**Wheeled coding robot kit with a lifting fork**

**Who and why**
- Primary schools need a robot that children of six to eight build, program and take apart in one lesson series.
- It drives, follows a line, notices obstacles and lifts small loads, so that code has a visible result.

**Building**
- Children build it without tools; no single push over 50 N.
- Adults alone reach the cells, with a tool.

**Driving**
- Turns on the spot; at least 0.5 m/s on a level floor.
- Climbs a 5° ramp fully loaded.
- Follows a black line 12 mm wide and senses a wall ahead.
- Survives running into a wall at full speed, fork first.

**Carrying**
- The fork lifts 75 g. Loads stand on feet, with a gap 16 mm high and 90 mm wide beneath them. The load's middle rises at least 10 mm; it may tilt 20°.
- On top, a place of at least 60 x 45 mm for children's own additions, up to 100 g.

**Size, mass, power**
- At most 320 x 200 x 130 mm with the fork in any position.
- At most 700 g with cells.
- Two hours of driving without a pause, on cells sold anywhere.

**Must fit**
- Our lessons run on the Arduino Uno R3 board: 68.6 x 53.3 mm, 5 V.

**Rules and volume**
- Dry classrooms. Toy safety to EN 71-1 and EN IEC 62115.
- 300 kits a year.

**Shop**
- A small workshop with a router, lathe, mill, laser cutter, filament and resin printers and a soldering bench. Suppliers do sheet metal, moulding, castings, springs, circuit boards and catalogue parts.

**Design reasoning**

**What the lesson asks of the machine**

I size for 625 g of robot, 75 g on the fork and 100 g on top: 0.8 kg, or 7.8 N. On a 5° ramp, with 5 % rolling drag, the push is 7.8 x (0.087 + 0.05) = 1.07 N. The hardest event is the bump. At 0.68 m/s the unloaded robot holds 0.145 J; if fork, frame and tyres give 10 mm together, the peak is 2 x 0.145 / 0.010 = 29 N. One prong may take all of it.

**Two wheels and a ball**

Turning on the spot suggests two driven wheels and a free support. Four wheels coupled to two motors, 100 mm apart lengthwise, would scrub with about 0.8 x 7.8 N x 50 mm = 0.31 N m. The two motors give only 2 x 1.23 N x 76.5 mm = 0.19 N m at their rated torque. So a steel ball caster carries the nose, 99 mm ahead of the axle.

The wheels are 65 mm on a 153 mm track. Each has a 48:1 gear motor, rated at about 0.04 N m and stalling at 0.08. The ramp needs 1.07 N x 32.5 mm / 2 = 0.017 N m a wheel. At 200 rpm the free speed is 0.68 m/s.

**Wood that a child can plug together**

Screws are ruled out by the no-tools rule. Moulded clip-together plates would need ten moulds for 300 kits a year. Ten shapes in 3 mm MDF come off the laser from drawings alone. Plywood is tougher, but its thickness and inner voids vary, and a push fit depends on both.

The base plate has cross-shaped holes on a 12 mm grid, with arms 9 mm long. MDF tabs are 0.05 mm longer than their slots, with a lead-in; about 35 N should seat one. The kerf is set on a test piece for each batch. Rack, deck and crossbars also have necked tabs with rubber bands, so they don't rely on friction alone.

Pieces that must spring, or fit round bought parts, are printed. PETG serves for clamps, locks, pins and sensor holder, PLA for the controller case. Clamps and locks are laid in the printer so that they bend along their layers.

**Holding the motors down without screws**

The gearbox lies on the plate, so the tyre pushes it up. With four fifths of the weight on the driven wheels, each tyre carries up to 3.1 N. It acts 36 mm outboard of the gearbox's inner edge, against a clamp hook 19.6 mm out: about 5.7 N on the hook. The printed clamp has a barbed tab inside and a square 1.6 mm catch under the plate's edge.

Each motor's driver board stands outboard of it. A printed retainer passes the plug's push to the gearbox shoulder and its pull to a lug, which spares the soldered wires.

**Lifting without a mast**

A mast lifts level but needs a guide, a cord and end switches. The brief allows tilt, so the fork simply swings. A third gear motor would be too weak at 0.04 N m rated, and it can't tell its position. A micro servo does both jobs.

The load sits 70 mm forward and 21 mm below the pivot, so its longest lever is 73 mm: 0.075 x 9.81 x 0.073 = 0.054 N m. The fork adds about 0.004. The servo is rated at about 0.08 and stalls at 0.13. Moving the load out to 100 mm would need 0.079 and leave nothing.

The fork swings from 4° below level to 86° above. At the bottom its prongs clear the floor by about 1.6 mm, and their highest point is at 14 mm, under the 16 mm gap. At 15° a load centred halfway along the prongs is 14 mm up, and one near their tips 19 mm.

The left arm is screwed to the servo horn. The right arm turns on a 6 mm printed pin. In a bump on that arm, 29 N acts 5.4 mm from the far end of the pin's groove, which is 4.4 mm thick: 157 N mm / 8.4 mm³ = 19 MPa. The groove's 0.3 mm corner about doubles that, to 38 MPa. PETG bears some 45 along its layers and far less across them, so this pin is printed lying down.

**Where six cells can go**

Six AA cells give 9 V if alkaline, enough for a 6 V motor converter, and 7.2 V if NiMH, which leaves it little to spare. The kit runs on NiMH cells of 2 Ah all the same, as alkaline ones fall short of two hours. Under the plate there are 18.3 mm to the floor; holder, play, box floor and lid need 19.8. On the rack the 93 mm holder would cover the children's space. The box therefore sits behind the axle, 8 mm above the floor, and moves weight onto the driven wheels. At the foot of a 5° ramp its tail still clears by 1.6 mm.

Two jaws grip the plate's rear edge and two stays run forward under it. Two cross-shaped pins then hold tool frame, plate and stays together.

**Boards, eyes and leads**

The Uno lies in the case under a shield of our own with ports, buttons, lamps and sockets. The ultrasonic sensor looks out through the front. Two line eyes stand 19.4 mm apart with lenses 7 mm above the floor, so the inner lens edges fall on the edges of a 12 mm line. Their boards plug in under the shield and need no lead.

Motor cables are flat with six-way latching plugs, wired so that a reversed cable does no harm. The servo has a three-pin plug, the battery a barrel plug. Electronic choices include a MOSFET bridge of 1.8 A for each motor, against 1.1 to 1.2 A at stall. All drives at rated load draw 1.9 A from the NiMH cells, so the main fuse is of 3 A; one of 2 A would run at its limit.

The Uno's own regulator wants 7 V, and these cells sag below that. So a step-down converter on the shield, good down to 5.5 V at its input, feeds the Uno's 5 V pin. A diode between them keeps a computer's USB from feeding the drives; it leaves the Uno about 4.7 V, which is enough for it and the sensors.

**Order of building**

The works fit the caster, build the controller, tie on the drivers and ship the servo centred with its arm on. The child then:
- plugs the rack together and into the plate, and bands its feet;
- presses on the drives and wheels, then the controller;
- builds the fork frame and sets it on the plate;
- slides on the battery box, drops in the pins and pushes the locks on from the front;
- plugs in the cables, after an adult has fitted the cells and screwed down the lid.

Everything that the child has built comes apart in reverse.

**Check against the brief**

- No tools for the child: met. Pushes under 50 N: to be tested; about 35 N a tab expected, pressed one at a time.
- Cells behind a tool: met, two M3 screws.
- Turning on the spot: met. Even with all the weight on the ball, 5 % drag takes 7.8 N x 0.05 x 99 mm = 0.04 of the wheels' 0.19 N m. 0.5 m/s: met by calculation, 0.68 free and 0.68 x (1 - 0.006 / 0.08) = 0.63 with drag on the level.
- 5° ramp: to be tested. The torque is ample, 0.017 of 0.04 N m, but 1.6 mm under the tail leaves little for soft tyres; if it drags, the box must sit higher. The fork must be raised, or it runs into the ramp's foot.
- Line and wall sensing: to be tested. Fully up, the fork holds its lower crossbar before the ultrasonic sensor, so code must lower it to look ahead.
- Bump: not met. The pin has little to spare at its groove, and needs a thicker one if it cracks in the test below. Worse, 29 N at prong height puts about 0.7 N m on the fork, far over the servo's 0.13. The fork will be forced down, and the servo's gears are the doubt. Before release it needs a sprung coupling between horn and left arm that gives way above the load's 0.058 N m and below 0.13, which may cost width; then the fork is to be driven into a wall at full speed and the gears and pin looked at. The model lacks this coupling: its spring and its room beside the horn are still to be worked out.
- 75 g lift: met by calculation, 0.058 of 0.08 N m, 14 mm up at 15°.
- Place on top: met, 69 x 54 mm, falling 13° to the rear. The 100 g is to be tested.
- Size: met. Length 273 mm (80 fork swing + 20 + 173), width 179, height 110 with the fork up.
- Mass: about 625 g estimated with NiMH cells, to be weighed.
- Two hours: met by calculation on NiMH cells of 2 Ah, which are also sold anywhere and are named in the kit's leaflet: 7.2 V average x 2 Ah / 6 W = 2.4 h. Alkaline cells are lighter but give only about 1.2 Ah at 0.83 A: 7.2 V x 1.2 Ah / 6 W = 1.4 h. Before release a full run is to be timed, and the 6 V converter checked as the cells run down.
- Uno R3: met, 53.3 mm wide in a case of 57 mm inside. Toy standards: to be tested.
- Dry classrooms suit MDF. 300 kits a year: the hours of cutting and printing are still to be added up.

Weak spots still open: about 5 N outward on a clamp's leg may undo it, so the clamp needs a thicker top. The two fork walls hold by tab fit alone; if a bump loosens them, they need bands too. Play at the upright pins lets the fork frame lean forward by up to 1°, which takes most of the prongs' floor clearance; the lowest stop should move to 3° below level, which gives 2.8 mm. A full-power start gives 4.9 N x 28 mm = 0.137 N m against 6.1 N x 18.6 mm = 0.113 from the weight, so the nose can lift; the driving commands that we ship must start at half power, 0.069 N m, and raise the speed gradually. They aren't in the model yet.

design.py (build123d, millimetres) builds the pieces and their assembly, and ends with product, the parts list, where each made piece names the folder of its shop programs. Its other words: bodies: what moves as one, the first standing still; joins: how the copies of a body hold; joints: a tree, each at 0 in the pose drawn; couples: gears, screws, belts and cables; rolls: how it runs on the floor; cables: drawn only; order: each copy with the way it comes from, and how far; show: about six seconds of the product at work; slack: loose by nature, but captive; along: threaded on before the wire is fixed; yearly: how many are made in a year; spec: the ratings, loads, sizes and flows of such a product; drives: what moves each axis; tools: tool points with their payload. Part 1 of 3:

FILE: design.py
"""Classroom coding rover with a lifting fork: laser-cut MDF, printed holders, two gear motors and a servo.

x runs to the robot's left, y to the rear from the caster, z up from the floor.
"""
import functools
import math

from build123d import *


LEFT, RIGHT = 1, -1
SIDES = (LEFT, RIGHT)
UP, DOWN, FRONT, REAR = (0, 0, 1), (0, 0, -1), (0, -1, 0), (0, 1, 0)
CUT = Mode.SUBTRACT

# Sheet, tabs and bands
SHEET = 3                 # set to the batch of MDF before cutting
GRID = 12
CROSS = 9                 # length of each arm of a cross hole
GRIP = 0.05               # a tab is so much longer than its slot, with the kerf set on a test piece: some 35 N seat it
BITE = 0.2                # the teeth of a printed tab stand so much wider than their hole
TAB_LEAD, TAB_EASE = 0.6, 0.3     # a tab's lead-in, along and across
TAB = 8                   # slots of deck and crossbars
TAB_OUT = 3.8             # a banded tab stands so far out of its wall
NECK, NECK_DEPTH = 2, 1   # the notch that a band lies in
BAND_W, BAND_T, BAND_DIP = 1.7, 1.5, 3.3

# Wheels
WHEEL_D, WHEEL_W, RIM_D = 65, 26, 52
TRACK = 153
AXLE_Y, AXLE_Z = 99, WHEEL_D / 2
TREAD_ROWS, TREAD_DEPTH = 22, 1.2
SPOKES = 5

# TT gear motor, 48:1
GEARBOX_W, GEARBOX_H, GEARBOX_L, GEARBOX_WALL = 18.8, 22.4, 37, 1.2
GEARBOX_X = 50
NOSE = GEARBOX_H / 2                       # shaft to the gearbox's nose
SHOULDER = NOSE - GEARBOX_L                # where the neck begins
MOUNT_HOLE, MOUNT_Y, MOUNT_PITCH = 3, -20.6, 17.5
NECK_END, NECK_D, NECK_FLATS = -37, 20.4, 17.4
CAN_FRONT, CAN_END, CAP_END, MOTOR_END = -27.5, -47.5, -51.5, -53
CAN_D, CAN_FLATS = 20, 15
SHAFT_D, SHAFT_FLATS, SHAFT_L = 5.4, 3.7, 37
NUB_Y, NUB_D, NUB_H = -11, 4, 1.2
STRAP_W, STRAP_T = 7, 0.7
LUG_FRONT, LUG_REAR, LUG_W, LUG_H = -31.5, -29, 4, 2       # the strap hooks over a lug on each flat of the neck
MOTOR_TAG = (-50.5, 6)                     # solder tags, along the motor and to each side
GEARBOX_SCREW = (-23.4, 5.5)
MODULE = 0.5                               # the gear train
PINION, CROWN, CROWN_PINION, SECOND, SMALL, LARGE = 8, 24, 9, 36, 15, 30
GEAR_PIN_Y = -MODULE * (SMALL + LARGE) / 2

# Base plate
BASE_TOP = AXLE_Z - GEARBOX_H / 2
BASE_UNDER = BASE_TOP - SHEET
BASE_HALF, NOSE_HALF, CLAMP_NOTCH = 61.5, 42, 0.5
BASE_FRONT, BASE_WAIST, BASE_CORNER = -6, 42, 6
BASE_REAR = 104                            # leaves more than a sheet's thickness behind the rack's rear feet
OUTER_ROW, INNER_ROW = 3 * GRID, 2 * GRID
PIN_Y, CLAMP_Y = 2 * GRID, 7 * GRID
RACK_FEET = (5 * GRID, 8 * GRID)
CASE_FEET = (2 * GRID, 5 * GRID)

# Ball caster
CASTER_CUP, CASTER_BALL, CASTER_HOLES = 24, 15.9, 38
FLANGE_D, FLANGE_T, WASHER_T = 30, 1, 0.5

# Rack
DECK_Y, DECK_Z, DECK_TILT, DECK_L = 97, 65.7, 13, 54
DECK_HALF = OUTER_ROW - SHEET / 2
UPRIGHT_FRONT, UPRIGHT_HEEL, UPRIGHT_REAR, UPRIGHT_TOP = 54, 103, 115, 37
WINDOW_FRONT, WINDOW_REAR, CLAMP_ROOM, SHAFT_ROOM = 72.5, 93, 17, 23
HOOK_LOOP_X, HOOK_LOOP_W, HOOK_LOOP_T, DECK_NOTCH = 17, 20, 1.2, 2

# Motor clamp and driver
CLAMP_L, CLAMP_T, CLAMP_TOP_T, CLAMP_INNER_T = 17, 3, 3.4, 2.8
HOOK_RAMP, HOOK_PLAY = 3.4, 0.1                           # the hook reaches under the plate as far as the gearbox's face
DRIVER_FRONT, DRIVER_REAR, DRIVER_H = -68, -30.5, 22      # from the axle
DRIVER_X = 11.2                                           # the board's inner face, from the gearbox's middle
TIE_Y, TIE_W, TIE_T, TIE_WAIST = -33.25, 2.5, 0.8, 16
CHIP_Y = -43.5
BOARD_T = 1.6

# Controller
CASE_HALF, CASE_WALL, CASE_REAR, CASE_TOP = 30.5, 2, 83.5, 47.5
CHIN_Y, BEAM_Y = 12, 2.5
FACE_Y, FACE_T, FACE_BOTTOM, FACE_TOP, FACE_R = -6, 3, 37, 70, 15
FACE_SCREW_X, FACE_SCREW_Z, FACE_SINK = 23.5, 42, 1.4
SONAR_Z, SONAR_PITCH, SONAR_CAN, SONAR_Y, CRYSTAL_UP = 55.3, 26, 16, 5.5, 7.5
PITCH, PIN_TIP = 2.54, 8.5                                # pin headers
UNO_L, UNO_W, UNO_REAR, UNO_Z = 68.6, 53.3, 81, 27.3      # Arduino Uno R3 outline, holes and headers
UNO_HOLES = [(-24.13, 67.03), (24.13, 65.76), (-19.05, 14.96), (8.89, 14.96)]
UNO_ROW, SOCKET_H = 24.13, 8.5
UNO_SOCKETS = {UNO_ROW: ((18.8, 10), (45.72, 8)), -UNO_ROW: ((27.94, 8), (50.8, 6))}     # first way from the rear edge, ways
UNO_USB, UNO_JACK, UNO_CHIP = (11.4, 79.3), (-17.4, 75.6), (-10.2, 35)
SHIELD_HALF, SHIELD_FRONT, SHIELD_REAR, SHIELD_TOP = 28, 3, 79, 44
SHIELD_Z = SHIELD_TOP - BOARD_T
POT_Y, POT_UP, POT_D, POT_FACE, POT_BUSH = 39, 11, 16.5, 25.5, 7
POT_LEGS, POT_THREAD, POT_FOOT_W, POT_FOOT_Z = 5.5, 7.5, 10, 37
JACK_W, JACK_L, JACK_H, PLUG_UP = 12.2, 13, 16, 9.4       # 6P6C modular jack
PLUG_W, PLUG_H, PLUG_L, PLUG_IN = 9.65, 6.6, 14, 8.5
PILOT, SCREW_CLEAR, SMALL_NUT = 1.85, 2.4, 4              # for 2.2 tapping screws and M2 screws

# Line module
LINE_X, LINE_W, LINE_L, LINE_FRONT, LINE_Z = 9.7, 14.2, 32, -22, 26.7
LINE_PINS_Y, LINE_EYE_Y, LINE_EYE_Z = 8, -18.6, 7
EYE_H, EYE_LEADS, EYE_PITCH = 7, 15, 4.5                   # TCRT5000L
LINE_SOCKET_H = 11                                         # the boards' pins stand in two sockets under the shield
TRIMMER_X, TRIMMER_Y = 3, -7
HOLDER_HALF, HOLDER_T = 19, 2
RAIL_T, RAIL_GAP, LIP, LIP_L = 1.4, 0.7, 0.55, 3

# Tool frame
WALL_X = 49
WALL_OUT = WALL_X + SHEET / 2
WALL_BOTTOM, WALL_TOP, WALL_REAR = BASE_TOP + SHEET, 61.3, 9.5
TOOL_WALL_FRONT, SERVO_WALL_FRONT = -37, -38.5
WALL_FEET = (4.5, 4.5 - 2 * GRID)
BRIDGE_HALF, BRIDGE_H, BRIDGE_Z = 56, 16, 56.3
SIDE_FRONT, SIDE_REAR = -27, 35.5

# Fork
PIVOT_Y, PIVOT_Z, FORK_POSE = -20, 37, 6
ARM_IN = 36.5
ARM_OUT = ARM_IN + SHEET
BOSS_R, STUB_W, STUB_TOP = 10, 8, 17
KNEE, REACH, PRONG_TOP, PRONG_BOTTOM = 30.5, 75, -21, -30.5
BAR_W = 12
UPPER_BAR, LOWER_BAR, SPARE_SLOT = (12, -12.6), (25, -25.5), (12, -25.5)     # forward and up from the pivot
HORN_D, HORN_T, HORN_SCREW, HUB_HOLE = 20, 1.4, 8, 11
SPLINE_THREAD = 6                                          # depth of the M2 thread in the servo's output

# Micro servo and its base
SERVO_L, SERVO_W, SERVO_EARS, SERVO_HOLES, SPLINE_D = 22.8, 12.2, 32.2, 28, 4.8
SERVO_Z = PIVOT_Z + 5.5                                    # middle of its case
SPLINE_X, TOWER_X, SERVO_TOP_X, EAR_X, EAR_T, SERVO_END_X = 41, 44.8, 49, 52.5, 2, 71.5
SERVO_BASE_W, SERVO_BASE_H, SERVO_BASE_T, SERVO_TAB, SERVO_TAB_OUT = 29, 35.8, 6.6, 7, 3.2
NUT_SINK, SERVO_PLAY, SERVO_LEAD_T = 0.8, 0.3, 1.2
SERVO_SEAMS, SEAM = (55.5, 67.5), 0.3

# Pins and locks
PIVOT_HEAD, PIN_HEAD_T = 8, 2
PIVOT_D, SLEEVE_D, SLEEVE_L = 6, 14, 4.4
PIVOT_FLAT = 2.1                                           # from the pivot pin's axis to the flat that it is printed on
PIVOT_STACK = SHEET + SLEEVE_L                             # tool wall, sleeve
PIN_HEAD, PIN_TIP_D, PIN_TIP_L, EAR_THICK = 10, 6.4, 2.4, 2.8
PIN_STACK = 2 * SHEET + EAR_THICK                          # side base, base plate, battery base's ear
GROOVE_D, GROOVE_PLAY, PIN_PLAY = 4.4, 0.5, 0.3            # an upright pin's ledge is printed on support and hangs into the groove's play
LOCK_T, LOCK_HALF, LOCK_LEG, LOCK_BACK = 3, 4.6, 14, 4
LOCK_CATCH, LOCK_SLIT = 0.45, 1.6                          # about 8 N on and off

# Six AA cells in a closed box behind the axle
CELL_D, CELL_L, CELL_BAY, CELL_PITCH, CELLS = 14.3, 50.3, 14.6, 15, 6      # the bay takes IEC LR6 at its largest
PACK_W, PACK_L, PACK_H, PACK_FLOOR, PACK_PLAY = 93, 58, 16, 1, 0.4         # the usual flat holder for six AA cells
BOX_FRONT, BOX_BOTTOM, BOX_WALL, LID_T = 111, 8, 1.6, 1.8
BOX_HALF, BOX_REAR = PACK_W / 2 + PACK_PLAY + BOX_WALL, BOX_FRONT + PACK_L + 2 * (PACK_PLAY + BOX_WALL)
PACK_Y, PACK_Z = (BOX_FRONT + BOX_REAR) / 2, BOX_BOTTOM + BOX_WALL
BOX_TOP, CELL_Z = PACK_Z + PACK_H + PACK_PLAY, PACK_FLOOR + CELL_BAY / 2
LID_BOSS, INSERT_D, INSERT_L = 9, 4, 4                                     # M3 heat-set inserts
LID_SCREW = (BOX_HALF + LID_BOSS / 2 - BOX_WALL, BOX_REAR - LID_BOSS / 2)
JAW_IN, JAW_OUT, JAW_L, JAW_PLAY = 20, 31, 6, 0.2                          # between the USB plug and the motor's spare shaft
STAY_OUT, STAY_W, LID_TONGUE = 28, 6, 2
BATTERY_CORE = 1.6


def row(count, pitch=PITCH):
    return [(k - (count - 1) / 2) * pitch for k in range(count)]


# Leads of the through-hole parts, from the middle of each body: (x, y, hole).
LEADS = {
    "jack": [(2.55 - 1.02 * k, 1.8 if k % 2 else 4.34, 0.9) for k in range(6)] + [(x, -0.5, 2.3) for x in (-6, 6)],
    "power": [(0, 6.5, 1.6), (0, 0.5, 1.6), (4.7, 3.5, 1.6)],
    "latching": [(x, y, 0.9) for y in row(3, 2.5) for x in row(2, 5.5)],
    "tact": [(x, y, 1.1) for y in row(2, -4.5) for x in row(2, 6.5)],
    "led": [(x, 0, 0.9) for x in row(2)],
    "buzzer": [(x, 0, 1) for x in row(2, 7.6)],
    "pot": [(0, y, 1.2) for y in row(3, 5)],
    "dip": [(-3.81, y, 0.8) for y in row(8, -PITCH)] + [(3.81, y, 0.8) for y in row(8)],
    "wires": [(0, y, 1.1) for y in row(2, -2 * MOTOR_TAG[1])],
    **{f"row{n}": [(0, y, 1) for y in row(n, -PITCH)] for n in (3, 4, 6, 8)},
}
# What stands on the shield: kind, x, y, turn.
ON_SHIELD = {
    "J1": ("power", 0, 72.3, 180), "U3": ("row4", 20, 70, 0),
    "J2": ("jack", -21.5, 54, -90), "J3": ("jack", 21.5, 54, 90),
    "J4": ("row3", -12, 55, 0), "J5": ("row4", 0, 8.4, 90), "J7": ("row4", -10.1, 22, 0),
    "SW1": ("latching", 4.5, 52, 0), "SW2": ("latching", -12.5, 41, 0), "SW3": ("latching", 7.5, 19.5, 0), "SW4": ("latching", -3.5, 19.5, 0),
    "SW5": ("tact", -17, 26.5, 0), "SW6": ("tact", -17, 18, 0),
    "D1": ("led", -25.2, 6.5, 90), "D2": ("led", -20.4, 42.5, 90), "D3": ("led", -20.4, 34.5, 90),
    "BZ1": ("buzzer", -1.5, 40, 90), "RV1": ("pot", POT_FACE - POT_LEGS, POT_Y, 0),
}
# Headers under the shield, on the Uno's sockets: pins, x, y
STACK = {"power": (4, -UNO_ROW, 39.09), "analogue": (6, -UNO_ROW, 23.85), "low": (8, UNO_ROW, 26.39), "high": (3, UNO_ROW, 41.88)}
# Sockets under the shield, on the line boards' pins
UNDER_SHIELD = {"J6": ("row4", LINE_X, LINE_PINS_Y, 90), "J8": ("row4", -LINE_X, LINE_PINS_Y, 90)}
# What stands on a driver board, whose x runs along the motor from the axle.
ON_DRIVER = {"J1": ("jack", DRIVER_FRONT + JACK_L / 2, 0, -90), "U1": ("dip", CHIP_Y, 0, 0), "J2": ("wires", MOTOR_TAG[0], 0, 0)}
RETAINER_PEGS = [(-36.3, y) for y in row(2, 8)]


def holes_of(kind, x, y, turn):
    """The holes that a part needs in its board."""
    c, s = math.cos(math.radians(turn)), math.sin(math.radians(turn))
    return [(x + u * c - v * s, y + u * s + v * c, d) for u, v, d in LEADS[kind]]


def block(x, y, z, mode=Mode.ADD):
    """A box between two values on each axis."""
    spans = [sorted(v) if isinstance(v, tuple) else (-v, v) for v in (x, y, z)]
    with Locations(tuple((a + b) / 2 for a, b in spans)):
        Box(*(b - a for a, b in spans), mode=mode)


def rod(d, x=0, y=0, z=0, mode=Mode.ADD):
    """A cylinder along the axis that has two values."""
    at = (x, y, z)
    k = next(i for i, v in enumerate(at) if isinstance(v, tuple))
    with Locations(tuple(sum(v) / 2 if i == k else v for i, v in enumerate(at))):
        Cylinder(d / 2, abs(at[k][1] - at[k][0]), rotation=[(0, 90, 0), (90, 0, 0), (0, 0, 0)][k], mode=mode)


def outline(*corners):
    """A closed outline through (x, y) or (x, y, corner radius)."""
    with BuildSketch() as sketch:
        points = [c[:2] for c in corners]
        area = sum(a[0] * b[1] - a[1] * b[0] for a, b in zip(points, points[1:] + points[:1]))
        Polygon(*(points if area > 0 else points[::-1]), align=None)
        for x, y, *radius in corners:
            if radius:
                fillet(sketch.vertices().sort_by_distance((x, y, 0))[0], radius[0])
    return sketch.sketch


def mirrored(*corners):
    """The corners of a half outline, and those of its other half."""
    return [*corners, *((-x, *rest) for x, *rest in reversed(corners) if x)]


def across_x(sketch, x0, x1, mode=Mode.ADD):
    """Extrudes a sketch in (y, z) from x0 to x1."""
    extrude(Plane.YZ.offset(x0) * sketch, x1 - x0, dir=(1, 0, 0), mode=mode)


def across_y(sketch, y0, y1, mode=Mode.ADD):
    """Extrudes a sketch in (x, z) from y0 to y1."""
    extrude(Plane.XZ.offset(-y0) * sketch, y1 - y0, dir=(0, 1, 0), mode=mode)


def across_z(sketch, z0, z1, mode=Mode.ADD):
    extrude(Plane.XY.offset(z0) * sketch, z1 - z0, dir=(0, 0, 1), mode=mode)


def flatted(d, flats):
    with BuildSketch() as sketch:
        Circle(d / 2)
        Rectangle(flats, d + 1, mode=Mode.INTERSECT)
    return sketch.sketch


def cross(play=0):
    with BuildSketch() as sketch:
        Rectangle(CROSS + play, SHEET + play)
        Rectangle(SHEET + play, CROSS + play)
    return sketch.sketch


def cross_holes(*places):
    with Locations(*places):
        add(cross(), mode=CUT)


def plain_tab(length):
    """A tab for a cross hole, along -y from y = 0."""
    half = (CROSS + GRIP) / 2
    return outline(*mirrored((half, 0), (half, TAB_LEAD - length), (half - TAB_EASE, -length)))


def barbed_tab():
    # A printed tab for a cross hole, with two teeth at each end that bite into the MDF
    half = (CROSS + BITE) / 2
    root = half - 0.4
    return outline(*mirrored((root, 0), (root, -0.4), (half, -0.4), (half, -0.8), (root, -1.4), (half, -1.4), (half, -1.8), (root - 0.2, -SHEET)))


def banded_tab(width=TAB):
    """A tab along +x from x = 0 that passes one sheet and has a neck for a rubber band. Its head goes through freely, and a lead-in follows."""
    half, end = (width + GRIP) / 2, SHEET + TAB_OUT
    head, waist = half - TAB_EASE, half - NECK_DEPTH
    side = [(0, half), (SHEET - TAB_LEAD, half), (SHEET, head), (SHEET, waist), (SHEET + NECK, waist), (SHEET + NECK, head), (end, head, 0.6)]
    return outline(*side, *((x, -y, *r) for x, y, *r in reversed(side)))


def on_deck(along, up):
    """A place (y, z) measured on the sloping deck from its middle."""
    c, s = math.cos(math.radians(DECK_TILT)), math.sin(math.radians(DECK_TILT))
    return DECK_Y + along * c + up * s, DECK_Z - along * s + up * c


# ---------------------------------------------------------------- MDF, each piece flat as it is cut

def make_base_plate():
    notch, notch_x = CLAMP_L / 2 + 0.2, BASE_HALF - CLAMP_NOTCH
    shape = outline(*mirrored(
        (CASTER_CUP / 2 + 0.5, 0), (CASTER_CUP / 2 + 0.5, BASE_FRONT, 1), (NOSE_HALF, BASE_FRONT, 1.5), (BASE_HALF, BASE_WAIST, 6),
        (BASE_HALF, CLAMP_Y - notch), (notch_x, CLAMP_Y - notch), (notch_x, CLAMP_Y + notch), (BASE_HALF, CLAMP_Y + notch),
        (BASE_HALF, BASE_REAR - BASE_CORNER, 2), (BASE_HALF - BASE_CORNER, BASE_REAR, 2)))
    with BuildPart() as part:
        with BuildSketch():
            add(shape)
            Circle(CASTER_CUP / 2 + 0.5, mode=CUT)
            with GridLocations(CASTER_HOLES, 0, 2, 1):
                Circle(3.2 / 2, mode=CUT)
            for side in SIDES:
                cross_holes(*((side * OUTER_ROW, y) for y in (0, PIN_Y, CLAMP_Y, *RACK_FEET)))
                cross_holes(*((side * INNER_ROW, y) for y in CASE_FEET))
        extrude(amount=SHEET)
    return part.part


def make_rack_upright():
    """x runs to the rear, y up; the window passes the clamp's foot and the motor's spare shaft."""
    t, top = BASE_TOP, SHEET / 2 + 2.6
    shape = outline(
        (UPRIGHT_FRONT, t), (UPRIGHT_FRONT, t + GRID, 4), (UPRIGHT_FRONT + 22, t + 35, 6),
        *((*on_deck(s * UPRIGHT_TOP / 2, top), 1.5) for s in (-1, 1)),
        (UPRIGHT_REAR, t + GRID, 4), (UPRIGHT_HEEL, t), (WINDOW_REAR, t), (WINDOW_REAR, t + 5, 1),
        (AXLE_Y + 4, t + 7.5, 3), (AXLE_Y + 4, t + SHAFT_ROOM, 4), (AXLE_Y - 4, t + SHAFT_ROOM, 4),
        (AXLE_Y - 10, t + CLAMP_ROOM, 3), (WINDOW_FRONT, t + CLAMP_ROOM, 3), (WINDOW_FRONT, t))
    with BuildPart() as part:
        with BuildSketch():
            add(shape)
            with Locations(*(Location((y, t), -90) for y in RACK_FEET)):  # banded under the base plate
                add(banded_tab(CROSS))
            with Locations(*(on_deck(s * GRID, 0) for s in SIDES)):
                Rectangle(TAB, SHEET, rotation=-DECK_TILT, mode=CUT)
        extrude(amount=SHEET)
    return part.part


def make_rack_deck():
    with BuildPart() as part:
        with BuildSketch():
            RectangleRounded(2 * DECK_HALF, DECK_L, 2)
            with GridLocations(2 * HOOK_LOOP_X, DECK_L, 2, 2):
                Rectangle(HOOK_LOOP_W + 0.6, 2 * DECK_NOTCH, mode=CUT)
            with Locations(*(Location((side * DECK_HALF, s * GRID), 90 - 90 * side) for side in SIDES for s in SIDES)):
                add(banded_tab())
        extrude(amount=SHEET)
    return part.part


def make_side_base():
    """Lies on the base plate against the controller case, and carries one wall."""
    inner, clear = CASE_HALF + 0.5, ARM_OUT + 2
    shape = outline((inner, SIDE_REAR, 2), (inner, 12, 2), (35, 8, 2), (35, 0, 3), (clear, -5, 3), (clear, SIDE_FRONT, 1.5),
                    (BRIDGE_HALF, SIDE_FRONT, 4), (BRIDGE_HALF, 9, 4), (44.5, 27.5, 4), (38.5, SIDE_REAR, 2))
    with BuildPart() as part:
        with BuildSketch():
            add(shape)
            cross_holes(*((WALL_X, y) for y in WALL_FEET))
            cross_holes((OUTER_ROW, PIN_Y))
            with Locations((inner, PIN_Y)):  # the pin's hole is open to the edge
                Rectangle(SHEET, SHEET, mode=CUT)
        extrude(amount=SHEET)
    return part.part


def make_bridge():
    with BuildPart() as part:
        with BuildSketch():
            RectangleRounded(2 * BRIDGE_HALF, BRIDGE_H, 2.5)
            cross_holes(*((side * WALL_X, 0) for side in SIDES))
        extrude(amount=SHEET)
    return part.part


def wall_outline(front):
    """A side wall with two tabs for the side base and one for the bridge; x runs to the rear, y up."""
    shape = outline((WALL_REAR, WALL_BOTTOM), (WALL_REAR, WALL_TOP), (front, WALL_TOP, 4), (front, WALL_BOTTOM, 3))
    with BuildSketch() as sketch:
        add(shape)
        for y, length in zip(WALL_FEET, (SHEET - 0.2, SHEET + 1.5)):  # the rear tab ends above the base plate
            with Locations((y, WALL_BOTTOM)):
                add(plain_tab(length))
        with Locations(Location((WALL_REAR, BRIDGE_Z), 90)):
            add(plain_tab(SHEET))
    return sketch.sketch


def make_tool_wall():
    with BuildPart() as part:
        with BuildSketch():
            add(wall_outline(TOOL_WALL_FRONT))
            with Locations((PIVOT_Y, PIVOT_Z)):  # tight on the pivot pin, so that it can't tip
                Circle((PIVOT_D - GRIP) / 2, mode=CUT)
        extrude(amount=SHEET)
    return part.part


def make_servo_wall():
    window = outline(*mirrored((SERVO_W / 2 + 0.7, WALL_TOP + 1), (SERVO_W / 2 + 0.7, SERVO_Z - SERVO_L / 2 - 0.7, 1.5)))
    with BuildPart() as part:
        with BuildSketch():
            add(wall_outline(SERVO_WALL_FRONT))
            with Locations((PIVOT_Y, 0)):
                add(window, mode=CUT)
            with Locations((PIVOT_Y, SERVO_Z)):
                with GridLocations(2 * GRID, GRID, 2, 3):
                    Rectangle(SHEET, SERVO_TAB, mode=CUT)
        extrude(amount=SHEET)
    return part.part


def arm_outline():
    """A cranked fork arm; x runs forward from the pivot, y up."""
    shape = outline((-STUB_W / 2, 0), (-STUB_W / 2, STUB_TOP, 2), (STUB_W / 2, STUB_TOP, 2), (STUB_W / 2, 5), (KNEE, PRONG_TOP, 3),
                    (REACH, PRONG_TOP, 3.5), (REACH, PRONG_BOTTOM, 3.5), (-1, PRONG_BOTTOM, 4), (-8, -5))
    with BuildSketch() as sketch:
        add(shape)
        Circle(BOSS_R)
        fillet([v for v in sketch.vertices() if abs(math.hypot(v.X, v.Y) - BOSS_R) < 0.01 and v.Y > BOSS_R / 2], 3)
        with Locations(UPPER_BAR):
            Rectangle(SHEET, TAB, mode=CUT)
        with Locations(LOWER_BAR, SPARE_SLOT):
            Rectangle(TAB, SHEET, mode=CUT)
    return sketch.sketch


def make_servo_arm():
    with BuildPart() as part:
        with BuildSketch():
            add(arm_outline())
            Circle(HUB_HOLE / 2, mode=CUT)
            with GridLocations(0, 2 * HORN_SCREW, 1, 2):
                Circle(SCREW_CLEAR / 2, mode=CUT)
        extrude(amount=SHEET)
    return part.part


def make_pivot_arm():
    with BuildPart() as part:
        with BuildSketch():
            add(arm_outline())
            Circle((PIVOT_D + PIN_PLAY) / 2, mode=CUT)
        extrude(amount=SHEET)
    return part.part


def make_crossbar():
    with BuildPart() as part:
        with BuildSketch():
            Rectangle(2 * ARM_IN, BAR_W)
            with PolarLocations(ARM_IN, 2):
                add(banded_tab())
        extrude(amount=SHEET)
    return part.part


# ---------------------------------------------------------------- printed pieces

def make_motor_clamp():
    """Straddles a gearbox; z = 0 is the top of the base plate, +x outboard."""
    inner, outer, top = GEARBOX_W / 2, GEARBOX_W / 2 + CLAMP_T, GEARBOX_H + CLAMP_TOP_T
    edge, under = BASE_HALF - CLAMP_NOTCH - GEARBOX_X, -SHEET - HOOK_PLAY
    foot, back = OUTER_ROW - GEARBOX_X, -inner - CLAMP_INNER_T
    tip, low = inner, under - 0.8 - HOOK_RAMP
    section = outline((back, 0), (back, top, 2), (outer, top, 2), (outer, low, 0.6), (edge + 0.3, low), (tip, low + HOOK_RAMP),
                      (tip, under), (edge, under), (edge, 0), (inner, 2), (inner, GEARBOX_H), (-inner, GEARBOX_H), (-inner, 0))
    toe = outline((foot - SHEET / 2, 0), (foot - SHEET / 2, 4), (back, 8), (back, 0))
    with BuildPart() as part:
        across_y(section, -CLAMP_L / 2, CLAMP_L / 2)
        across_y(toe, -CLAMP_L / 2, CLAMP_L / 2)
        across_x(barbed_tab(), foot - SHEET / 2, foot + SHEET / 2)
        for side in SIDES:  # grooves for the gearbox's nub, on either hand
            y = side * (AXLE_Y + NUB_Y - CLAMP_Y)
            block((-inner - NUB_H - 0.1, -inner), (y - NUB_D / 2 - 0.1, y + NUB_D / 2 + 0.1), (0, GEARBOX_H / 2 + NUB_D), CUT)
    return part.part


def make_driver_retainer():
    """Lies between a motor's neck and its driver board, in the board's coordinates. The gearbox's shoulder takes the plug's push, and the strap's lug its pull."""
    back, half, rim = NECK_FLATS / 2 - DRIVER_X, DRIVER_H / 2, DRIVER_REAR + 0.2
    front = DRIVER_FRONT + JACK_L + 0.5
    with BuildPart() as part:
        block((front, SHOULDER), half, (back, 0))
        block((rim, rim + 1.6), half, (0, 1))
        for x in row(2, 7.62):  # room for the chip's leads
            block((CHIP_Y + x - 1.1, CHIP_Y + x + 1.1), half - 1.2, (-1.2, 0), CUT)
        for y in row(2, 2 * MOTOR_TAG[1]):
            rod(3, MOTOR_TAG[0], y, (back, 0), CUT)
        block((front, SHOULDER), STRAP_W / 2 + 0.2, (back, back + STRAP_T + 0.1), CUT)
        block((LUG_FRONT - 0.1, LUG_REAR + 0.2), LUG_W / 2 + 0.1, (back, 0), CUT)  # window for the lug
        for side in SIDES:
            block((TIE_Y - TIE_W / 2 - 0.2, TIE_Y + TIE_W / 2 + 0.2), (side * TIE_WAIST / 2, side * half), (back, 0), CUT)
        for x, y in RETAINER_PEGS:
            rod(2, x, y, (0, BOARD_T))
    return part.part


def pot_foot(play=0):
    # A strip as thick as the case's wall, whose V edges slide in a slot there
    half, vee = POT_FOOT_W / 2 + play, 0.8
    return outline(*mirrored((half, 0), (half, CASE_WALL / 2 - vee), (half + vee, CASE_WALL / 2), (half, CASE_WALL / 2 + vee), (half, CASE_WALL)))


def make_controller_case():
    """An open tray for the two boards, with a chin over the caster and four feet for the base plate."""
    front, inside, floor = FACE_Y + FACE_T, CASE_HALF - CASE_WALL, BASE_TOP + CASE_WALL
    step = ON_SHIELD["J2"][2] - JACK_W / 2 - 0.5
    cheek = outline((front, FACE_BOTTOM), (CHIN_Y, BASE_TOP), (CASE_REAR, BASE_TOP), (CASE_REAR, SHIELD_TOP, 1.5),
                    (step, SHIELD_TOP), (step, CASE_TOP, 1), (front, CASE_TOP))
    ledge = outline((inside, SHIELD_Z - 0.1), (inside - 1.5, SHIELD_Z - 0.1), (inside - 1.5, SHIELD_Z - 1), (inside, SHIELD_Z - 3))
    with BuildPart() as part:
        across_x(cheek, inside, CASE_HALF)
        across_y(ledge, CHIN_Y + 5, SHIELD_REAR)
        mirror(about=Plane.YZ)
        block(inside, (CHIN_Y, CASE_REAR), (BASE_TOP, floor))
        block(inside, (CASE_REAR - CASE_WALL, CASE_REAR), (floor, UNO_Z + BOARD_T - 0.4))
        block(inside, (front, BEAM_Y), (FACE_BOTTOM + 1, SONAR_Z - SONAR_CAN / 2 - 1))
        for x, y in UNO_HOLES:  # posts for the development board
            rod(5.6, x, y, (floor, UNO_Z))
            rod(PILOT, x, y, (BASE_TOP + 0.4, UNO_Z), CUT)
        rod(FLANGE_D + 0.8, z=(BASE_TOP, floor), mode=CUT)  # clears the caster's flange
        block((inside, CASE_HALF), (POT_Y - POT_D / 2 - 0.2, step), (SHIELD_TOP + 2, CASE_TOP), CUT)
        across_z(Pos(CASE_HALF, POT_Y) * Rot(0, 0, 90) * pot_foot(0.25), POT_FOOT_Z - 0.6, CASE_TOP, CUT)
        for side in SIDES:
            rod(PILOT, side * FACE_SCREW_X, (front, BEAM_Y), FACE_SCREW_Z, CUT)
            for y in CASE_FEET:
                across_x(Pos(y, BASE_TOP) * barbed_tab(), side * INNER_ROW - SHEET / 2, side * INNER_ROW + SHEET / 2)
    return part.part


def make_sonar_cover():
    """The case's face; y runs up, z forward."""
    shape = outline(*mirrored((CASE_HALF, FACE_BOTTOM, 2), (CASE_HALF, FACE_TOP, FACE_R)))
    with BuildPart() as part:
        extrude(shape, FACE_T)
        fillet(part.edges().group_by(Axis.Z)[-1], 1)
        with Locations(*((side * SONAR_PITCH / 2, SONAR_Z, FACE_T) for side in SIDES)):
            CounterSinkHole(SONAR_CAN / 2 + 0.5, SONAR_CAN / 2 + 0.8, counter_sink_angle=90)
        with Locations(*((side * FACE_SCREW_X, FACE_SCREW_Z, FACE_T) for side in SIDES)):
            CounterBoreHole(SCREW_CLEAR / 2, 3.3, FACE_SINK)
    return part.part


def make_pot_bracket():
    """A ring on the potentiometer's bush, whose foot stands in the case's wall; z runs inward."""
    with BuildPart() as part:
        rod(POT_D, z=(0, CASE_HALF - POT_FACE))
        across_y(pot_foot(), POT_FOOT_Z - SHIELD_TOP - POT_UP, 0)
        Hole(POT_BUSH / 2 + 0.15)
    return part.part


def make_line_holder():
    """Carries both line boards and guides and shades their eyes; it stands on the caster's flange, under the shield's sockets."""
    front, rear, deck, top = LINE_FRONT - HOLDER_T, LINE_PINS_Y - 2, LINE_Z - 1.8, LINE_Z + BOARD_T
    edge, rib = LINE_X + LINE_W / 2, LINE_X - LINE_W / 2
    back, low, middle = -FLANGE_D / 2 - 0.4, 17.2, (LINE_FRONT + rear) / 2
    apron = outline(*mirrored((low, LINE_EYE_Z, 3), (low, 17, 10), (HOLDER_HALF, deck), (HOLDER_HALF, LINE_Z)))
    catch = top + 0.2
    lip = outline((edge, top), (edge, catch), (edge - LIP, catch), (edge - LIP, catch + 0.4), (edge + 0.4, catch + 1.8), (edge + RAIL_T, catch + 1.8), (edge + RAIL_T, top))
    with BuildPart() as part:
        across_y(apron, front, back)
        block(edge - RAIL_GAP, (back, rear), (deck, LINE_Z))
        block(rib, (front, rear), (LINE_Z, top))
        block(rib, (back, rear), (BASE_TOP + FLANGE_T, deck))  # rides on the flange
        block((edge - 1.5, HOLDER_HALF), (front, LINE_FRONT), (LINE_Z, catch + 1.8))
        block((LINE_X - 5.4, LINE_X + 5.4), (LINE_FRONT, back), (LINE_EYE_Z, LINE_Z), CUT)
        # A rail that is fast only at its middle springs aside for the board
        block((edge - RAIL_GAP, HOLDER_HALF), (LINE_FRONT, back), (deck - 2, LINE_Z), CUT)
        block((edge, edge + RAIL_T), (LINE_FRONT + RAIL_GAP, rear), (deck, top))
        block((edge - RAIL_GAP, edge), (middle - 1, middle + 1), (deck, LINE_Z))
        for y in (LINE_FRONT + RAIL_GAP, rear - LIP_L):
            across_y(lip, y, y + LIP_L)
        split(bisect_by=Plane.YZ)
        mirror(about=Plane.YZ)
    return part.part


def make_servo_base():
    """A frame for the servo with four necked tabs; y runs up, z inward from the wall's outer face."""
    seat, half, end = WALL_OUT - EAR_X - EAR_T, (SERVO_TAB + GRIP) / 2, SHEET + SERVO_TAB_OUT
    head, waist = half - TAB_EASE, half - NECK_DEPTH
    tab = outline(*mirrored((half, 0), (half, SHEET - TAB_LEAD), (head, SHEET), (waist, SHEET), (waist, SHEET + BAND_W), (head, SHEET + BAND_W + head - waist), (head, end, 0.4)))
    with BuildPart() as part:
        with BuildSketch():
            RectangleRounded(SERVO_BASE_W, SERVO_BASE_H, 2)
        extrude(amount=-SERVO_BASE_T)
        block(SERVO_W / 2 + SERVO_PLAY, SERVO_L / 2 + SERVO_PLAY, (-SERVO_BASE_T, 0), CUT)
        block(SERVO_W / 2 + SERVO_PLAY, SERVO_BASE_H / 2, (seat, 0), CUT)
        block(2, (-SERVO_L / 2 - SERVO_LEAD_T, 0), (-SERVO_BASE_T, 0), CUT)  # passes the lead, folded flat
        with BuildSketch():
            SlotCenterToCenter(SERVO_HOLES, SCREW_CLEAR, rotation=90)
        extrude(amount=-SERVO_BASE_T, mode=CUT)
        block(SMALL_NUT / 2 + 0.15, SERVO_HOLES / 2 + 2.5, (-SERVO_BASE_T, NUT_SINK - SERVO_BASE_T), CUT)  # keeps the nuts from turning
        for s in SIDES:
            for side in SIDES:
                across_x(Pos(s * GRID, 0) * tab, side * GRID - SHEET / 2, side * GRID + SHEET / 2)
    return part.part


def pin_section(head, shank, tip, stack, end, play=GROOVE_PLAY):
    """Half of a pin whose head bears on z = 0, with a square-edged groove for a lock behind a stack of that thickness."""
    g, low, high = GROOVE_D / 2, stack - PIN_PLAY, stack + LOCK_T + play
    return Plane.XZ * outline((0, -PIN_HEAD_T), (head / 2 - 1.2, -PIN_HEAD_T), (head / 2, -0.8, 1), (head / 2, 0), (shank / 2, 0), (shank / 2, low - 0.4), (shank / 2 - 0.4, low),
                              (g, low), (g, high), (tip / 2, high), (tip / 2, end - 0.8), (tip / 2 - 0.8, end), (0, end))


def make_pivot_pin():
    """Sits tight in the tool wall, behind a sleeve and a lock; the right arm turns on its end. It lies on a flat in print, so that a bump on the fork bends it along the layers."""
    end = WALL_OUT - ARM_IN + 2
    with BuildPart() as part:
        revolve(pin_section(PIVOT_HEAD, PIVOT_D, PIVOT_D, PIVOT_STACK, end, PIN_PLAY), Axis.Z)
        root = part.edges().filter_by(GeomType.CIRCLE).sort_by_distance((0, 0, PIVOT_STACK))[0]
        fillet(root, PIN_PLAY)  # the groove's loaded corner, clear of the lock
        block(PIVOT_D / 2, (PIVOT_FLAT, PIVOT_D), (0, end), CUT)
    return part.part


def make_pivot_sleeve():
    # Steadies the pivot pin on the wall, and takes a side knock on the fork there
    with BuildPart() as part:
        rod(SLEEVE_D, z=(0, SLEEVE_L))
        Hole((PIVOT_D + 0.2) / 2)
        chamfer(part.edges().filter_by(GeomType.CIRCLE), 0.3)
    return part.part


def make_pin():
    # Its shank is a cross
    end = PIN_STACK + LOCK_T + GROOVE_PLAY + PIN_TIP_L
    with BuildPart() as part:
        revolve(pin_section(PIN_HEAD, CROSS + 0.2, PIN_TIP_D, PIN_STACK, end), Axis.Z)
        with BuildSketch():
            Circle(PIN_HEAD)
            add(cross(-PIN_PLAY), mode=CUT)
        extrude(amount=end, mode=CUT)
    return part.part


def make_lock():
    # A hairpin clip that snaps into a pin's groove; the slit behind its seat is too narrow for the pin, and stops it
    seat, slit, nose = GROOVE_D / 2, LOCK_SLIT / 2, -4.2
    mouth = seat - LOCK_CATCH
    shape = outline(*mirrored((0, LOCK_LEG + LOCK_BACK), (LOCK_HALF, LOCK_LEG + LOCK_BACK, 2.5), (LOCK_HALF, nose, 0.6), (seat + 0.4, nose), (mouth, -1.8),
                              (mouth, 0), (slit, 0), (slit, LOCK_LEG, 0.7), (0, LOCK_LEG)))
    with BuildPart() as part:
        extrude(shape, LOCK_T)
        Hole(seat)
    return part.part


def box_outline():
    """The left half of the battery box from above, with the boss for a lid screw."""
    x, y = LID_SCREW
    r = LID_BOSS / 2
    return outline((0, BOX_FRONT), (BOX_HALF, BOX_FRONT), (BOX_HALF, y - 2 * r), (x + r, y - r, 3), (x + r, BOX_REAR, 4), (0, BOX_REAR))


def make_battery_base():
    # A box whose jaws take the base plate's rear edge, with two stays under the plate whose ears sit on the pins
    ear, jaw, edge = BASE_UNDER - EAR_THICK, BASE_TOP + JAW_PLAY, BASE_REAR + 2 * JAW_PLAY
    lip, slot, inside, ear_half = BOX_TOP + LID_T + JAW_PLAY, BOX_FRONT - LID_TONGUE - JAW_PLAY, BOX_FRONT + BOX_WALL, 7.5
    jaws = outline((edge - JAW_L, BOX_BOTTOM), (edge - JAW_L, BASE_UNDER), (edge, BASE_UNDER), (edge, jaw), (edge - JAW_L + 1, jaw), (edge - JAW_L, jaw + 0.6),
                   (edge - JAW_L, jaw + SHEET), (edge, lip + BOX_WALL, 2), (inside, lip + BOX_WALL), (inside, lip + 0.5), (inside - 1, lip),
                   (slot, lip), (slot, BOX_TOP), (BOX_FRONT, BOX_TOP), (BOX_FRONT, BOX_BOTTOM))
    beam = outline((edge, BOX_BOTTOM), (edge, BASE_UNDER), (BOX_FRONT, BOX_TOP - 2), (BOX_FRONT, BOX_TOP), (inside, BOX_TOP), (inside, BOX_BOTTOM))
    stay = outline((edge, BOX_BOTTOM), (edge - JAW_L, BOX_BOTTOM), (PIN_Y - ear_half, ear), (PIN_Y - ear_half, BASE_UNDER), (edge, BASE_UNDER))
    with BuildPart() as part:
        across_z(box_outline(), BOX_BOTTOM, BOX_TOP)
        block((0, BOX_HALF - BOX_WALL), (inside, BOX_REAR - BOX_WALL), (PACK_Z, BOX_TOP), CUT)
        rod(INSERT_D, *LID_SCREW, (BOX_TOP - 10, BOX_TOP), CUT)
        block((0, BATTERY_CORE + 0.1), (BOX_FRONT, inside), (BOX_TOP - BATTERY_CORE - 0.1, BOX_TOP), CUT)  # the lid shuts the lead in this notch
        across_x(jaws, JAW_IN, JAW_OUT)
        across_x(beam, JAW_OUT, BOX_HALF)  # leads the weight from the side wall to the jaw, under the gearbox's nose
        across_x(stay, STAY_OUT - STAY_W, STAY_OUT)
        across_z(outline((STAY_OUT, PIN_Y - ear_half), (OUTER_ROW + ear_half, PIN_Y - ear_half, 3), (OUTER_ROW + ear_half, PIN_Y + ear_half, 3), (STAY_OUT, PIN_Y + 2 * ear_half)), ear, BASE_UNDER)
        across_z(Pos(OUTER_ROW, PIN_Y) * cross(0.2), ear, BASE_UNDER, CUT)
        mirror(about=Plane.YZ)
    return part.part


def make_battery_lid():
    # Its tongues slide under the lips of the jaws; two screws keep children from the cells
    with BuildPart() as part:
        across_z(box_outline(), 0, LID_T)
        block((JAW_IN, JAW_OUT), (BOX_FRONT - LID_TONGUE, BOX_FRONT), (0, LID_T))
        rod(3.4, *LID_SCREW, (0, LID_T), CUT)
        mirror(about=Plane.YZ)
    return part.part


# ---------------------------------------------------------------- circuit boards, bare

def shield_outline():
    return outline(*mirrored((SHIELD_HALF, SHIELD_FRONT, 1), (SHIELD_HALF, SHIELD_REAR, 2)))


def driver_outline():
    h, w, a = DRIVER_H / 2, TIE_WAIST / 2, TIE_Y - TIE_W / 2 - 0.2
    side = [(DRIVER_FRONT, h, 1), (a, h), (a, w, 0.5), (DRIVER_REAR, w)]
    return outline(*side, *((x, -y, *r) for x, y, *r in reversed(side)))


def drilled_board(shape, holes):
    with BuildPart() as part:
        with BuildSketch():
            add(shape)
            for d in {h[2] for h in holes}:
                with Locations(*(h[:2] for h in holes if h[2] == d)):
                    Circle(d / 2, mode=CUT)
        extrude(amount=BOARD_T)
    return part.part


def make_shield():
    places = [*ON_SHIELD.values(), *UNDER_SHIELD.values(), *((f"row{n}", x, y, 0) for n, x, y in STACK.values())]
    return drilled_board(shield_outline(), [h for p in places for h in holes_of(*p)])


def make_driver_board():
    holes = [h for p in ON_DRIVER.values() for h in holes_of(*p)]
    jack = len(LEADS["jack"])
    holes[:jack] = [(x, -y, d) for x, y, d in holes[:jack]]  # the jack stands on the underside
    return drilled_board(driver_outline(), holes + [(x, y, 2.2) for x, y in RETAINER_PEGS])


# ---------------------------------------------------------------- bought: gear motor (x outboard, y to the rear, origin on the axle)

def teeth(count, first):
    """Involute teeth of the gear motor's module, the first one at that angle."""
    pitch = MODULE * count / 2
    base, root, tip = pitch * math.cos(math.radians(20)), pitch - 1.25 * MODULE, pitch + 0.8 * MODULE
    involute = lambda r: math.tan(a := math.acos(min(base / r, 1))) - a
    half = lambda r: (math.pi * MODULE / 2 - 0.2) / 2 / pitch + involute(pitch) - involute(r)
    flank = [(root, half(root) * (0.7 if count < SMALL else 1)), (pitch, half(pitch)), (tip, half(tip))]
    tooth = [(r, -a) for r, a in flank] + flank[::-1]
    turns = [math.radians(first + 360 * k / count) for k in range(count)]
    return outline(*((r * math.cos(t + a), r * math.sin(t + a)) for t in turns for r, a in tooth))


@functools.cache
def gearbox():
    w, h, wall = GEARBOX_W / 2, GEARBOX_H / 2, GEARBOX_WALL
    with BuildPart() as part:
        across_x(outline((SHOULDER, -h), (NOSE, -h, 5), (NOSE, h, 5), (SHOULDER, h)), -w, w)
        across_y(flatted(NECK_D, NECK_FLATS), NECK_END, SHOULDER)
        across_x(outline((-18.6, wall - h), (NOSE - wall, wall - h, 4), (NOSE - wall, h - wall, 4), (-18.6, h - wall)), wall - w, w - wall, CUT)
        across_y(flatted(CAN_D - 1.6, CAN_FLATS), NECK_END, CAN_FRONT, CUT)
        rod(6.2, y=(CAN_FRONT, -18), mode=CUT)
        rod(8, (-w, -1.2))
        rod(4, (-w, -5.4), GEAR_PIN_Y)
        rod(NUB_D, (-w - NUB_H, -w), NUB_Y)
        for side in SIDES:
            block((side * NECK_FLATS / 2, side * (NECK_FLATS / 2 + LUG_H)), (LUG_FRONT, LUG_REAR), LUG_W / 2)
        block((0, 2.4), (NOSE, NOSE + 5), 2.5)
        rod(2.8, (0, 2.4), NOSE + 2.6, mode=CUT)
        rod(SHAFT_D + 0.1, (-w, w), mode=CUT)
        rod(2, (0.5 - w, w - 0.5), GEAR_PIN_Y, mode=CUT)
        for s in SIDES:
            rod(MOUNT_HOLE, (-w, w), MOUNT_Y, s * MOUNT_PITCH / 2, CUT)
            rod(2, (-w, w - 1), GEARBOX_SCREW[0], s * GEARBOX_SCREW[1], CUT)
            rod(3.6, (-w, 1.6 - w), GEARBOX_SCREW[0], s * GEARBOX_SCREW[1], CUT)
    return part.part


def make_gearbox_half(side):
    with BuildPart() as part:
        add(gearbox())
        split(bisect_by=Plane.YZ, keep=Keep.TOP if side > 0 else Keep.BOTTOM)
    return part.part


def make_gearbox_screw():
    with BuildPart() as part:
        rod(3.4, (0.3, 1.6))
        rod(2, (1.6, 16))
    return part.part


def make_gear_pin():
    with BuildPart() as part:
        rod(2, (0.5 - GEARBOX_W / 2, GEARBOX_W / 2 - 0.5))
    return part.part


def make_crown_gear():
    tooth = outline((-0.36, -3.4), (0.36, -3.4), (0.2, -2.2), (0.05, -1.65), (-0.05, -1.65), (-0.2, -2.2))
    pitch = MODULE * CROWN / 2
    with BuildPart() as part:
        rod(2 * pitch + 1.6, z=(-5.3, -2.9))
        with PolarLocations(0, CROWN, start_angle=180 / CROWN):
            add(Solid.extrude((Plane.YZ.offset(pitch - 0.4) * tooth).face(), (1.1, 0, 0)))
        across_z(teeth(CROWN_PINION, 90 + 180 / CROWN_PINION), -2.9, 1)
        Hole(1.05)
    return part.part


def make_second_gear():
    with BuildPart() as part:
        across_z(teeth(SECOND, -90), -1.1, 0.8)
        across_z(teeth(SMALL, -90), 0.8, 5.2)
        Hole(SHAFT_D / 2 + 0.05)
    return part.part


def make_third_gear():
    with BuildPart() as part:
        rod(3.6, z=(1.1, 2.9))
        across_z(teeth(LARGE, 90 + 180 / LARGE), 2.9, 4.9)
        across_z(teeth(SMALL, 90 + 180 / SMALL), 4.9, 8.1)
        Hole(1.05)
    return part.part


def make_output_shaft():
    with BuildPart() as part:
        across_z(flatted(SHAFT_D, SHAFT_FLATS), -SHAFT_L / 2, SHAFT_L / 2)
        rod(SHAFT_D, z=(-GEARBOX_W / 2 - 1, GEARBOX_W / 2 + 1))
        across_z(teeth(LARGE, -90), 5.3, 8.1)
        for s in SIDES:
            rod(1.9, z=(s * SHAFT_L / 2, s * (SHAFT_L / 2 - 7)), mode=CUT)
    return part.part


def make_motor_can():
    with BuildPart() as part:
        across_y(flatted(CAN_D, CAN_FLATS), CAN_END, NECK_END)
        across_y(flatted(CAN_D - 1.6, CAN_FLATS), NECK_END, CAN_FRONT)
        rod(6.2, y=(CAN_FRONT, CAN_FRONT + 1.6))
        rod(13.6, y=(CAN_END, CAN_FRONT - 0.8), mode=CUT)  # between the magnets
        rod(2.06, y=(CAN_END, CAN_FRONT + 1.6), mode=CUT)
    return part.part


def make_motor_end_cap():
    with BuildPart() as part:
        across_y(flatted(CAN_D, CAN_FLATS), CAP_END, CAN_END)
        rod(10, y=(MOTOR_END, CAP_END))
        rod(12, y=(CAP_END + 0.8, CAN_END), mode=CUT)
        rod(2.06, y=(MOTOR_END + 0.3, CAP_END + 1), mode=CUT)
        for s in SIDES:  # solder tags
            block((5.5, CAN_FLATS / 2 + 0.5), (MOTOR_TAG[0] - 0.8, MOTOR_TAG[0] + 0.8), (s * MOTOR_TAG[1] - 0.8, s * MOTOR_TAG[1] + 0.8))
    return part.part


def make_motor_rotor():
    # Shaft, three-pole armature, commutator and pinion
    pinion_y = GEAR_PIN_Y - MODULE * CROWN / 2
    with BuildSketch() as poles:
        Circle(6.4)
        with PolarLocations(5, 3):
            Rectangle(4, 2.4, mode=CUT)
    with BuildPart() as part:
        rod(2, y=(MOTOR_END + 0.4, pinion_y))
        across_y(poles.sketch, CAN_END + 5, CAN_FRONT - 5)
        rod(9, y=(CAN_END + 2, CAN_FRONT - 2))
        rod(4, y=(CAP_END + 0.9, CAN_END + 2))
        across_y(teeth(PINION, 180), pinion_y - 3, pinion_y + 1.2)
    return part.part


def make_motor_strap():
    inner, outer = NECK_FLATS / 2, NECK_FLATS / 2 + STRAP_T
    path = outline(*mirrored((0, MOTOR_END - STRAP_T), (outer, MOTOR_END - STRAP_T, 2.7), (outer, SHOULDER - 1), (inner, SHOULDER - 1), (inner, MOTOR_END, 2), (0, MOTOR_END)))
    with BuildPart() as part:
        across_z(path, -STRAP_W / 2, STRAP_W / 2)
        block(outer, (LUG_FRONT - 1, LUG_REAR), LUG_W / 2 + 0.1, CUT)
    return part.part

def make_cable_tie():
    """Round the motor's neck, its strap, the retainer and the driver board."""
    r, flat, far, waist = NECK_D / 2, NECK_FLATS / 2 + STRAP_T, DRIVER_X + BOARD_T, TIE_WAIST / 2
    with BuildSketch() as inside:
        Circle(r)
        add(outline((0, -r), (far, -waist), (far, waist), (0, r)))
        add(outline((1.7, -r + 0.1), (far, -waist), (far, waist), (1.7, r - 0.1)))
        with Locations((-flat - r, 0)):
            Rectangle(2 * r, 4 * r, mode=CUT)
    with BuildPart() as part:
        across_y(offset(inside.sketch, TIE_T, mode=Mode.PRIVATE), -TIE_W / 2, TIE_W / 2)
        block((-7.5, -4), 2, (7, 11.5))
        across_y(inside.sketch, -2, 2, CUT)
    return part.part


# ---------------------------------------------------------------- bought: wheel (z outboard) and caster

def make_rim():
    w, r = WHEEL_W / 2, RIM_D / 2
    hub = GEARBOX_X + GEARBOX_W / 2 + 1.2 - TRACK / 2
    barrel = outline((r - 2.5, -w), (r, -w), (r, 1.2 - w), (r - 1.2, 1.2 - w), (r - 1.2, w - 1.2), (r, w - 1.2), (r, w), (r - 2.5, w))
    spoke = outline((4, -5.5), (r - 2, -2), (r - 2, 2), (4, 5.5))
    web = outline((3, -0.6), (r - 2, -0.6), (r - 2, 0.6), (3, 0.6))
    with BuildPart() as part:
        revolve(Plane.XZ * barrel, Axis.Z)
        for k in range(SPOKES):
            across_z(Rot(0, 0, 360 * k / SPOKES) * spoke, w - 4, w - 1.5)
            across_z(Rot(0, 0, 360 * k / SPOKES) * web, -4, w - 4)
        rod(16, z=(w - 5, w - 0.8))
        rod(12, z=(w - 2, w), mode=CUT)
        rod(9, z=(hub, w - 4))
        across_z(flatted(SHAFT_D, SHAFT_FLATS - 0.06), hub, hub + 9, CUT)  # socket for the TT motor's 5.4 shaft with two flats
    return part.part


def make_tyre():
    w, r, seat = WHEEL_W / 2, WHEEL_D / 2, RIM_D / 2
    section = outline((seat - 1.2, 1.2 - w), (seat, 1.2 - w), (seat, -w), (r - 1.3, -w, 4), (r, -3, 25), (r, 3, 25), (r - 1.3, w, 4), (seat, w), (seat, w - 1.2),
                      (seat - 1.2, w - 1.2), (seat - 1.2, w - 3), (r - 3.6, w - 3, 2), (r - 3.6, 3 - w, 2), (seat - 1.2, 3 - w))
    floor = r - TREAD_DEPTH
    chevron = outline((-2.6, 0.5), (-1.2, 0.5), (2.2, 7), (0.8, 7))
    shoulder = outline((1.4, 7), (2.8, 7), (3.2, w + 1), (1.6, w + 1))
    with BuildPart() as part:
        revolve(Plane.XZ * section, Axis.Z)
        for z, depth in ((0, 0), (-7, 0.5), (7, 0.5)):
            revolve(Plane.XZ * outline((floor - depth, z - 0.65), (r + 1, z - 0.65), (r + 1, z + 0.65), (floor - depth, z + 0.65)), Axis.Z, mode=CUT)
        for side in SIDES:
            for groove, depth in ((chevron, 0.4), (shoulder, 1.5)):
                face = Plane((floor - depth, 0, 0), (0, 1, 0), (side, 0, 0)) * groove
                with PolarLocations(0, TREAD_ROWS, start_angle=side * 90 / TREAD_ROWS):
                    add(Solid.extrude(face.face(), (4, 0, 0)), mode=CUT)
    return part.part


def make_caster_cup():
    r, ball, top = CASTER_CUP / 2, CASTER_BALL / 2, BASE_TOP + FLANGE_T
    seam = [(r, BASE_UNDER), (r - SEAM, BASE_UNDER), (r - SEAM, BASE_UNDER - SEAM), (r, BASE_UNDER - SEAM)]
    cup = outline((0, BASE_TOP), (r, BASE_TOP), *seam, (r, 6.5, 3), (ball + 0.3, 4.5), (0, 4.5))
    ear = CASTER_HOLES / 2
    flange = outline((0, FLANGE_D / 2 + 2.4, FLANGE_D / 2), (-ear - 9, 0, 4.4), (0, -FLANGE_D / 2 - 2.4, FLANGE_D / 2), (ear + 9, 0, 4.4))
    with BuildPart() as part:
        revolve(Plane.XZ * cup, Axis.Z)
        across_z(flange, BASE_TOP, top)
        with Locations((0, 0, ball)):
            Sphere(ball + 0.05, mode=CUT)
        for side in SIDES:
            rod(3.4, side * ear, 0, (BASE_TOP, top), CUT)
    return part.part


def make_caster_ball():
    with BuildPart() as part:
        Sphere(CASTER_BALL / 2)
    return part.part


# ---------------------------------------------------------------- bought: servo (origin on the pivot line at x = 0)

def make_servo_case():
    middle, w, half = SERVO_Z - PIVOT_Z, SERVO_W / 2, SERVO_L / 2
    section = outline(*mirrored((w, middle - half, 1), (w, middle + half, 1)))
    with BuildPart() as part:
        across_x(section, SERVO_TOP_X, SERVO_END_X)
        for x in SERVO_SEAMS:  # between the three parts of the case
            across_x(section - offset(section, -SEAM, mode=Mode.PRIVATE), x, x + SEAM, CUT)
        for y in row(2, SERVO_W - 4):  # heads of the four case screws
            for z in row(2, SERVO_L - 4):
                rod(2.6, (SERVO_END_X - 0.4, SERVO_END_X), y, middle + z, CUT)
                block((SERVO_END_X - 0.9, SERVO_END_X), (y - 0.2, y + 0.2), (middle + z - 0.8, middle + z + 0.8), CUT)
        block((EAR_X, EAR_X + EAR_T), w, (middle - SERVO_EARS / 2, middle + SERVO_EARS / 2))
        rod(11.6, (TOWER_X, SERVO_TOP_X))
        rod(5.6, (TOWER_X, SERVO_TOP_X), 0, 6)
        rod(SPLINE_D + 0.1, (TOWER_X, SERVO_TOP_X + 2), mode=CUT)
        for s in SIDES:
            rod(2.2, (EAR_X, EAR_X + EAR_T), 0, middle + s * SERVO_HOLES / 2, CUT)
    return part.part


def spline(d):
    """The servo's 20-tooth output spline."""
    return outline(*(((d / 2 - 0.25 * (k % 2)) * math.cos(k * math.pi / 20), (d / 2 - 0.25 * (k % 2)) * math.sin(k * math.pi / 20)) for k in range(40)))


def make_servo_output():
    with BuildPart() as part:
        across_x(spline(SPLINE_D), SPLINE_X, TOWER_X - 0.2)
        rod(SPLINE_D, (TOWER_X - 0.2, SERVO_TOP_X + 1.95))
        rod(2, (SPLINE_X, SPLINE_X + SPLINE_THREAD), mode=CUT)
    return part.part


def make_servo_horn():
    with BuildPart() as part:
        rod(HORN_D, (ARM_OUT, ARM_OUT + HORN_T))
        rod(7, (ARM_OUT - 1, TOWER_X - 0.4))
        across_x(spline(SPLINE_D - 0.04), SPLINE_X, TOWER_X, CUT)
        rod(4.6, (ARM_OUT - 1, ARM_OUT), mode=CUT)
        rod(2.2, (ARM_OUT, SPLINE_X), mode=CUT)
        for s in SIDES:
            rod(2.2, (ARM_OUT, ARM_OUT + HORN_T), 0, s * HORN_SCREW, CUT)  # two of its holes are opened for M2
    return part.part


# ---------------------------------------------------------------- bought: modules

def make_development_board():
    w, front = UNO_W / 2, UNO_REAR - UNO_L
    shape = outline((-w, UNO_REAR), (-w, front + 2.5), (2.5 - w, front + 2.5), (5 - w, front), (11.4, front), (13.9, front + 2.5), (w - 1.5, front + 2.5), (w, front + 4), (w, UNO_REAR))
    with BuildPart() as part:
        extrude(shape, BOARD_T)
        with Locations(*UNO_HOLES):
            Hole(3.2 / 2)
    return part.part


def make_board_socket(row_x):
    places = [UNO_REAR - first - k * PITCH for first, count in UNO_SOCKETS[row_x] for k in range(count)]
    with BuildPart() as part:
        block(PITCH / 2, (min(places) - PITCH / 2, max(places) + PITCH / 2), (0, SOCKET_H))
        for y in places:
            block(0.3, (y - 0.3, y + 0.3), (2, SOCKET_H), CUT)
    return part.part


def make_usb_socket():
    with BuildPart() as part:
        block(6, 8, (0, 11))
        block(4.25, (0, 8), (1.6, 9.4), CUT)  # USB type B mouth
        block(2.8, (0, 7), (4, 7.2))
    return part.part


def make_processor():
    with BuildPart() as part:
        block(5, 17.8, (0, 3.5))
        block(3.3, 17.4, (3.5, 7.3))
    return part.part
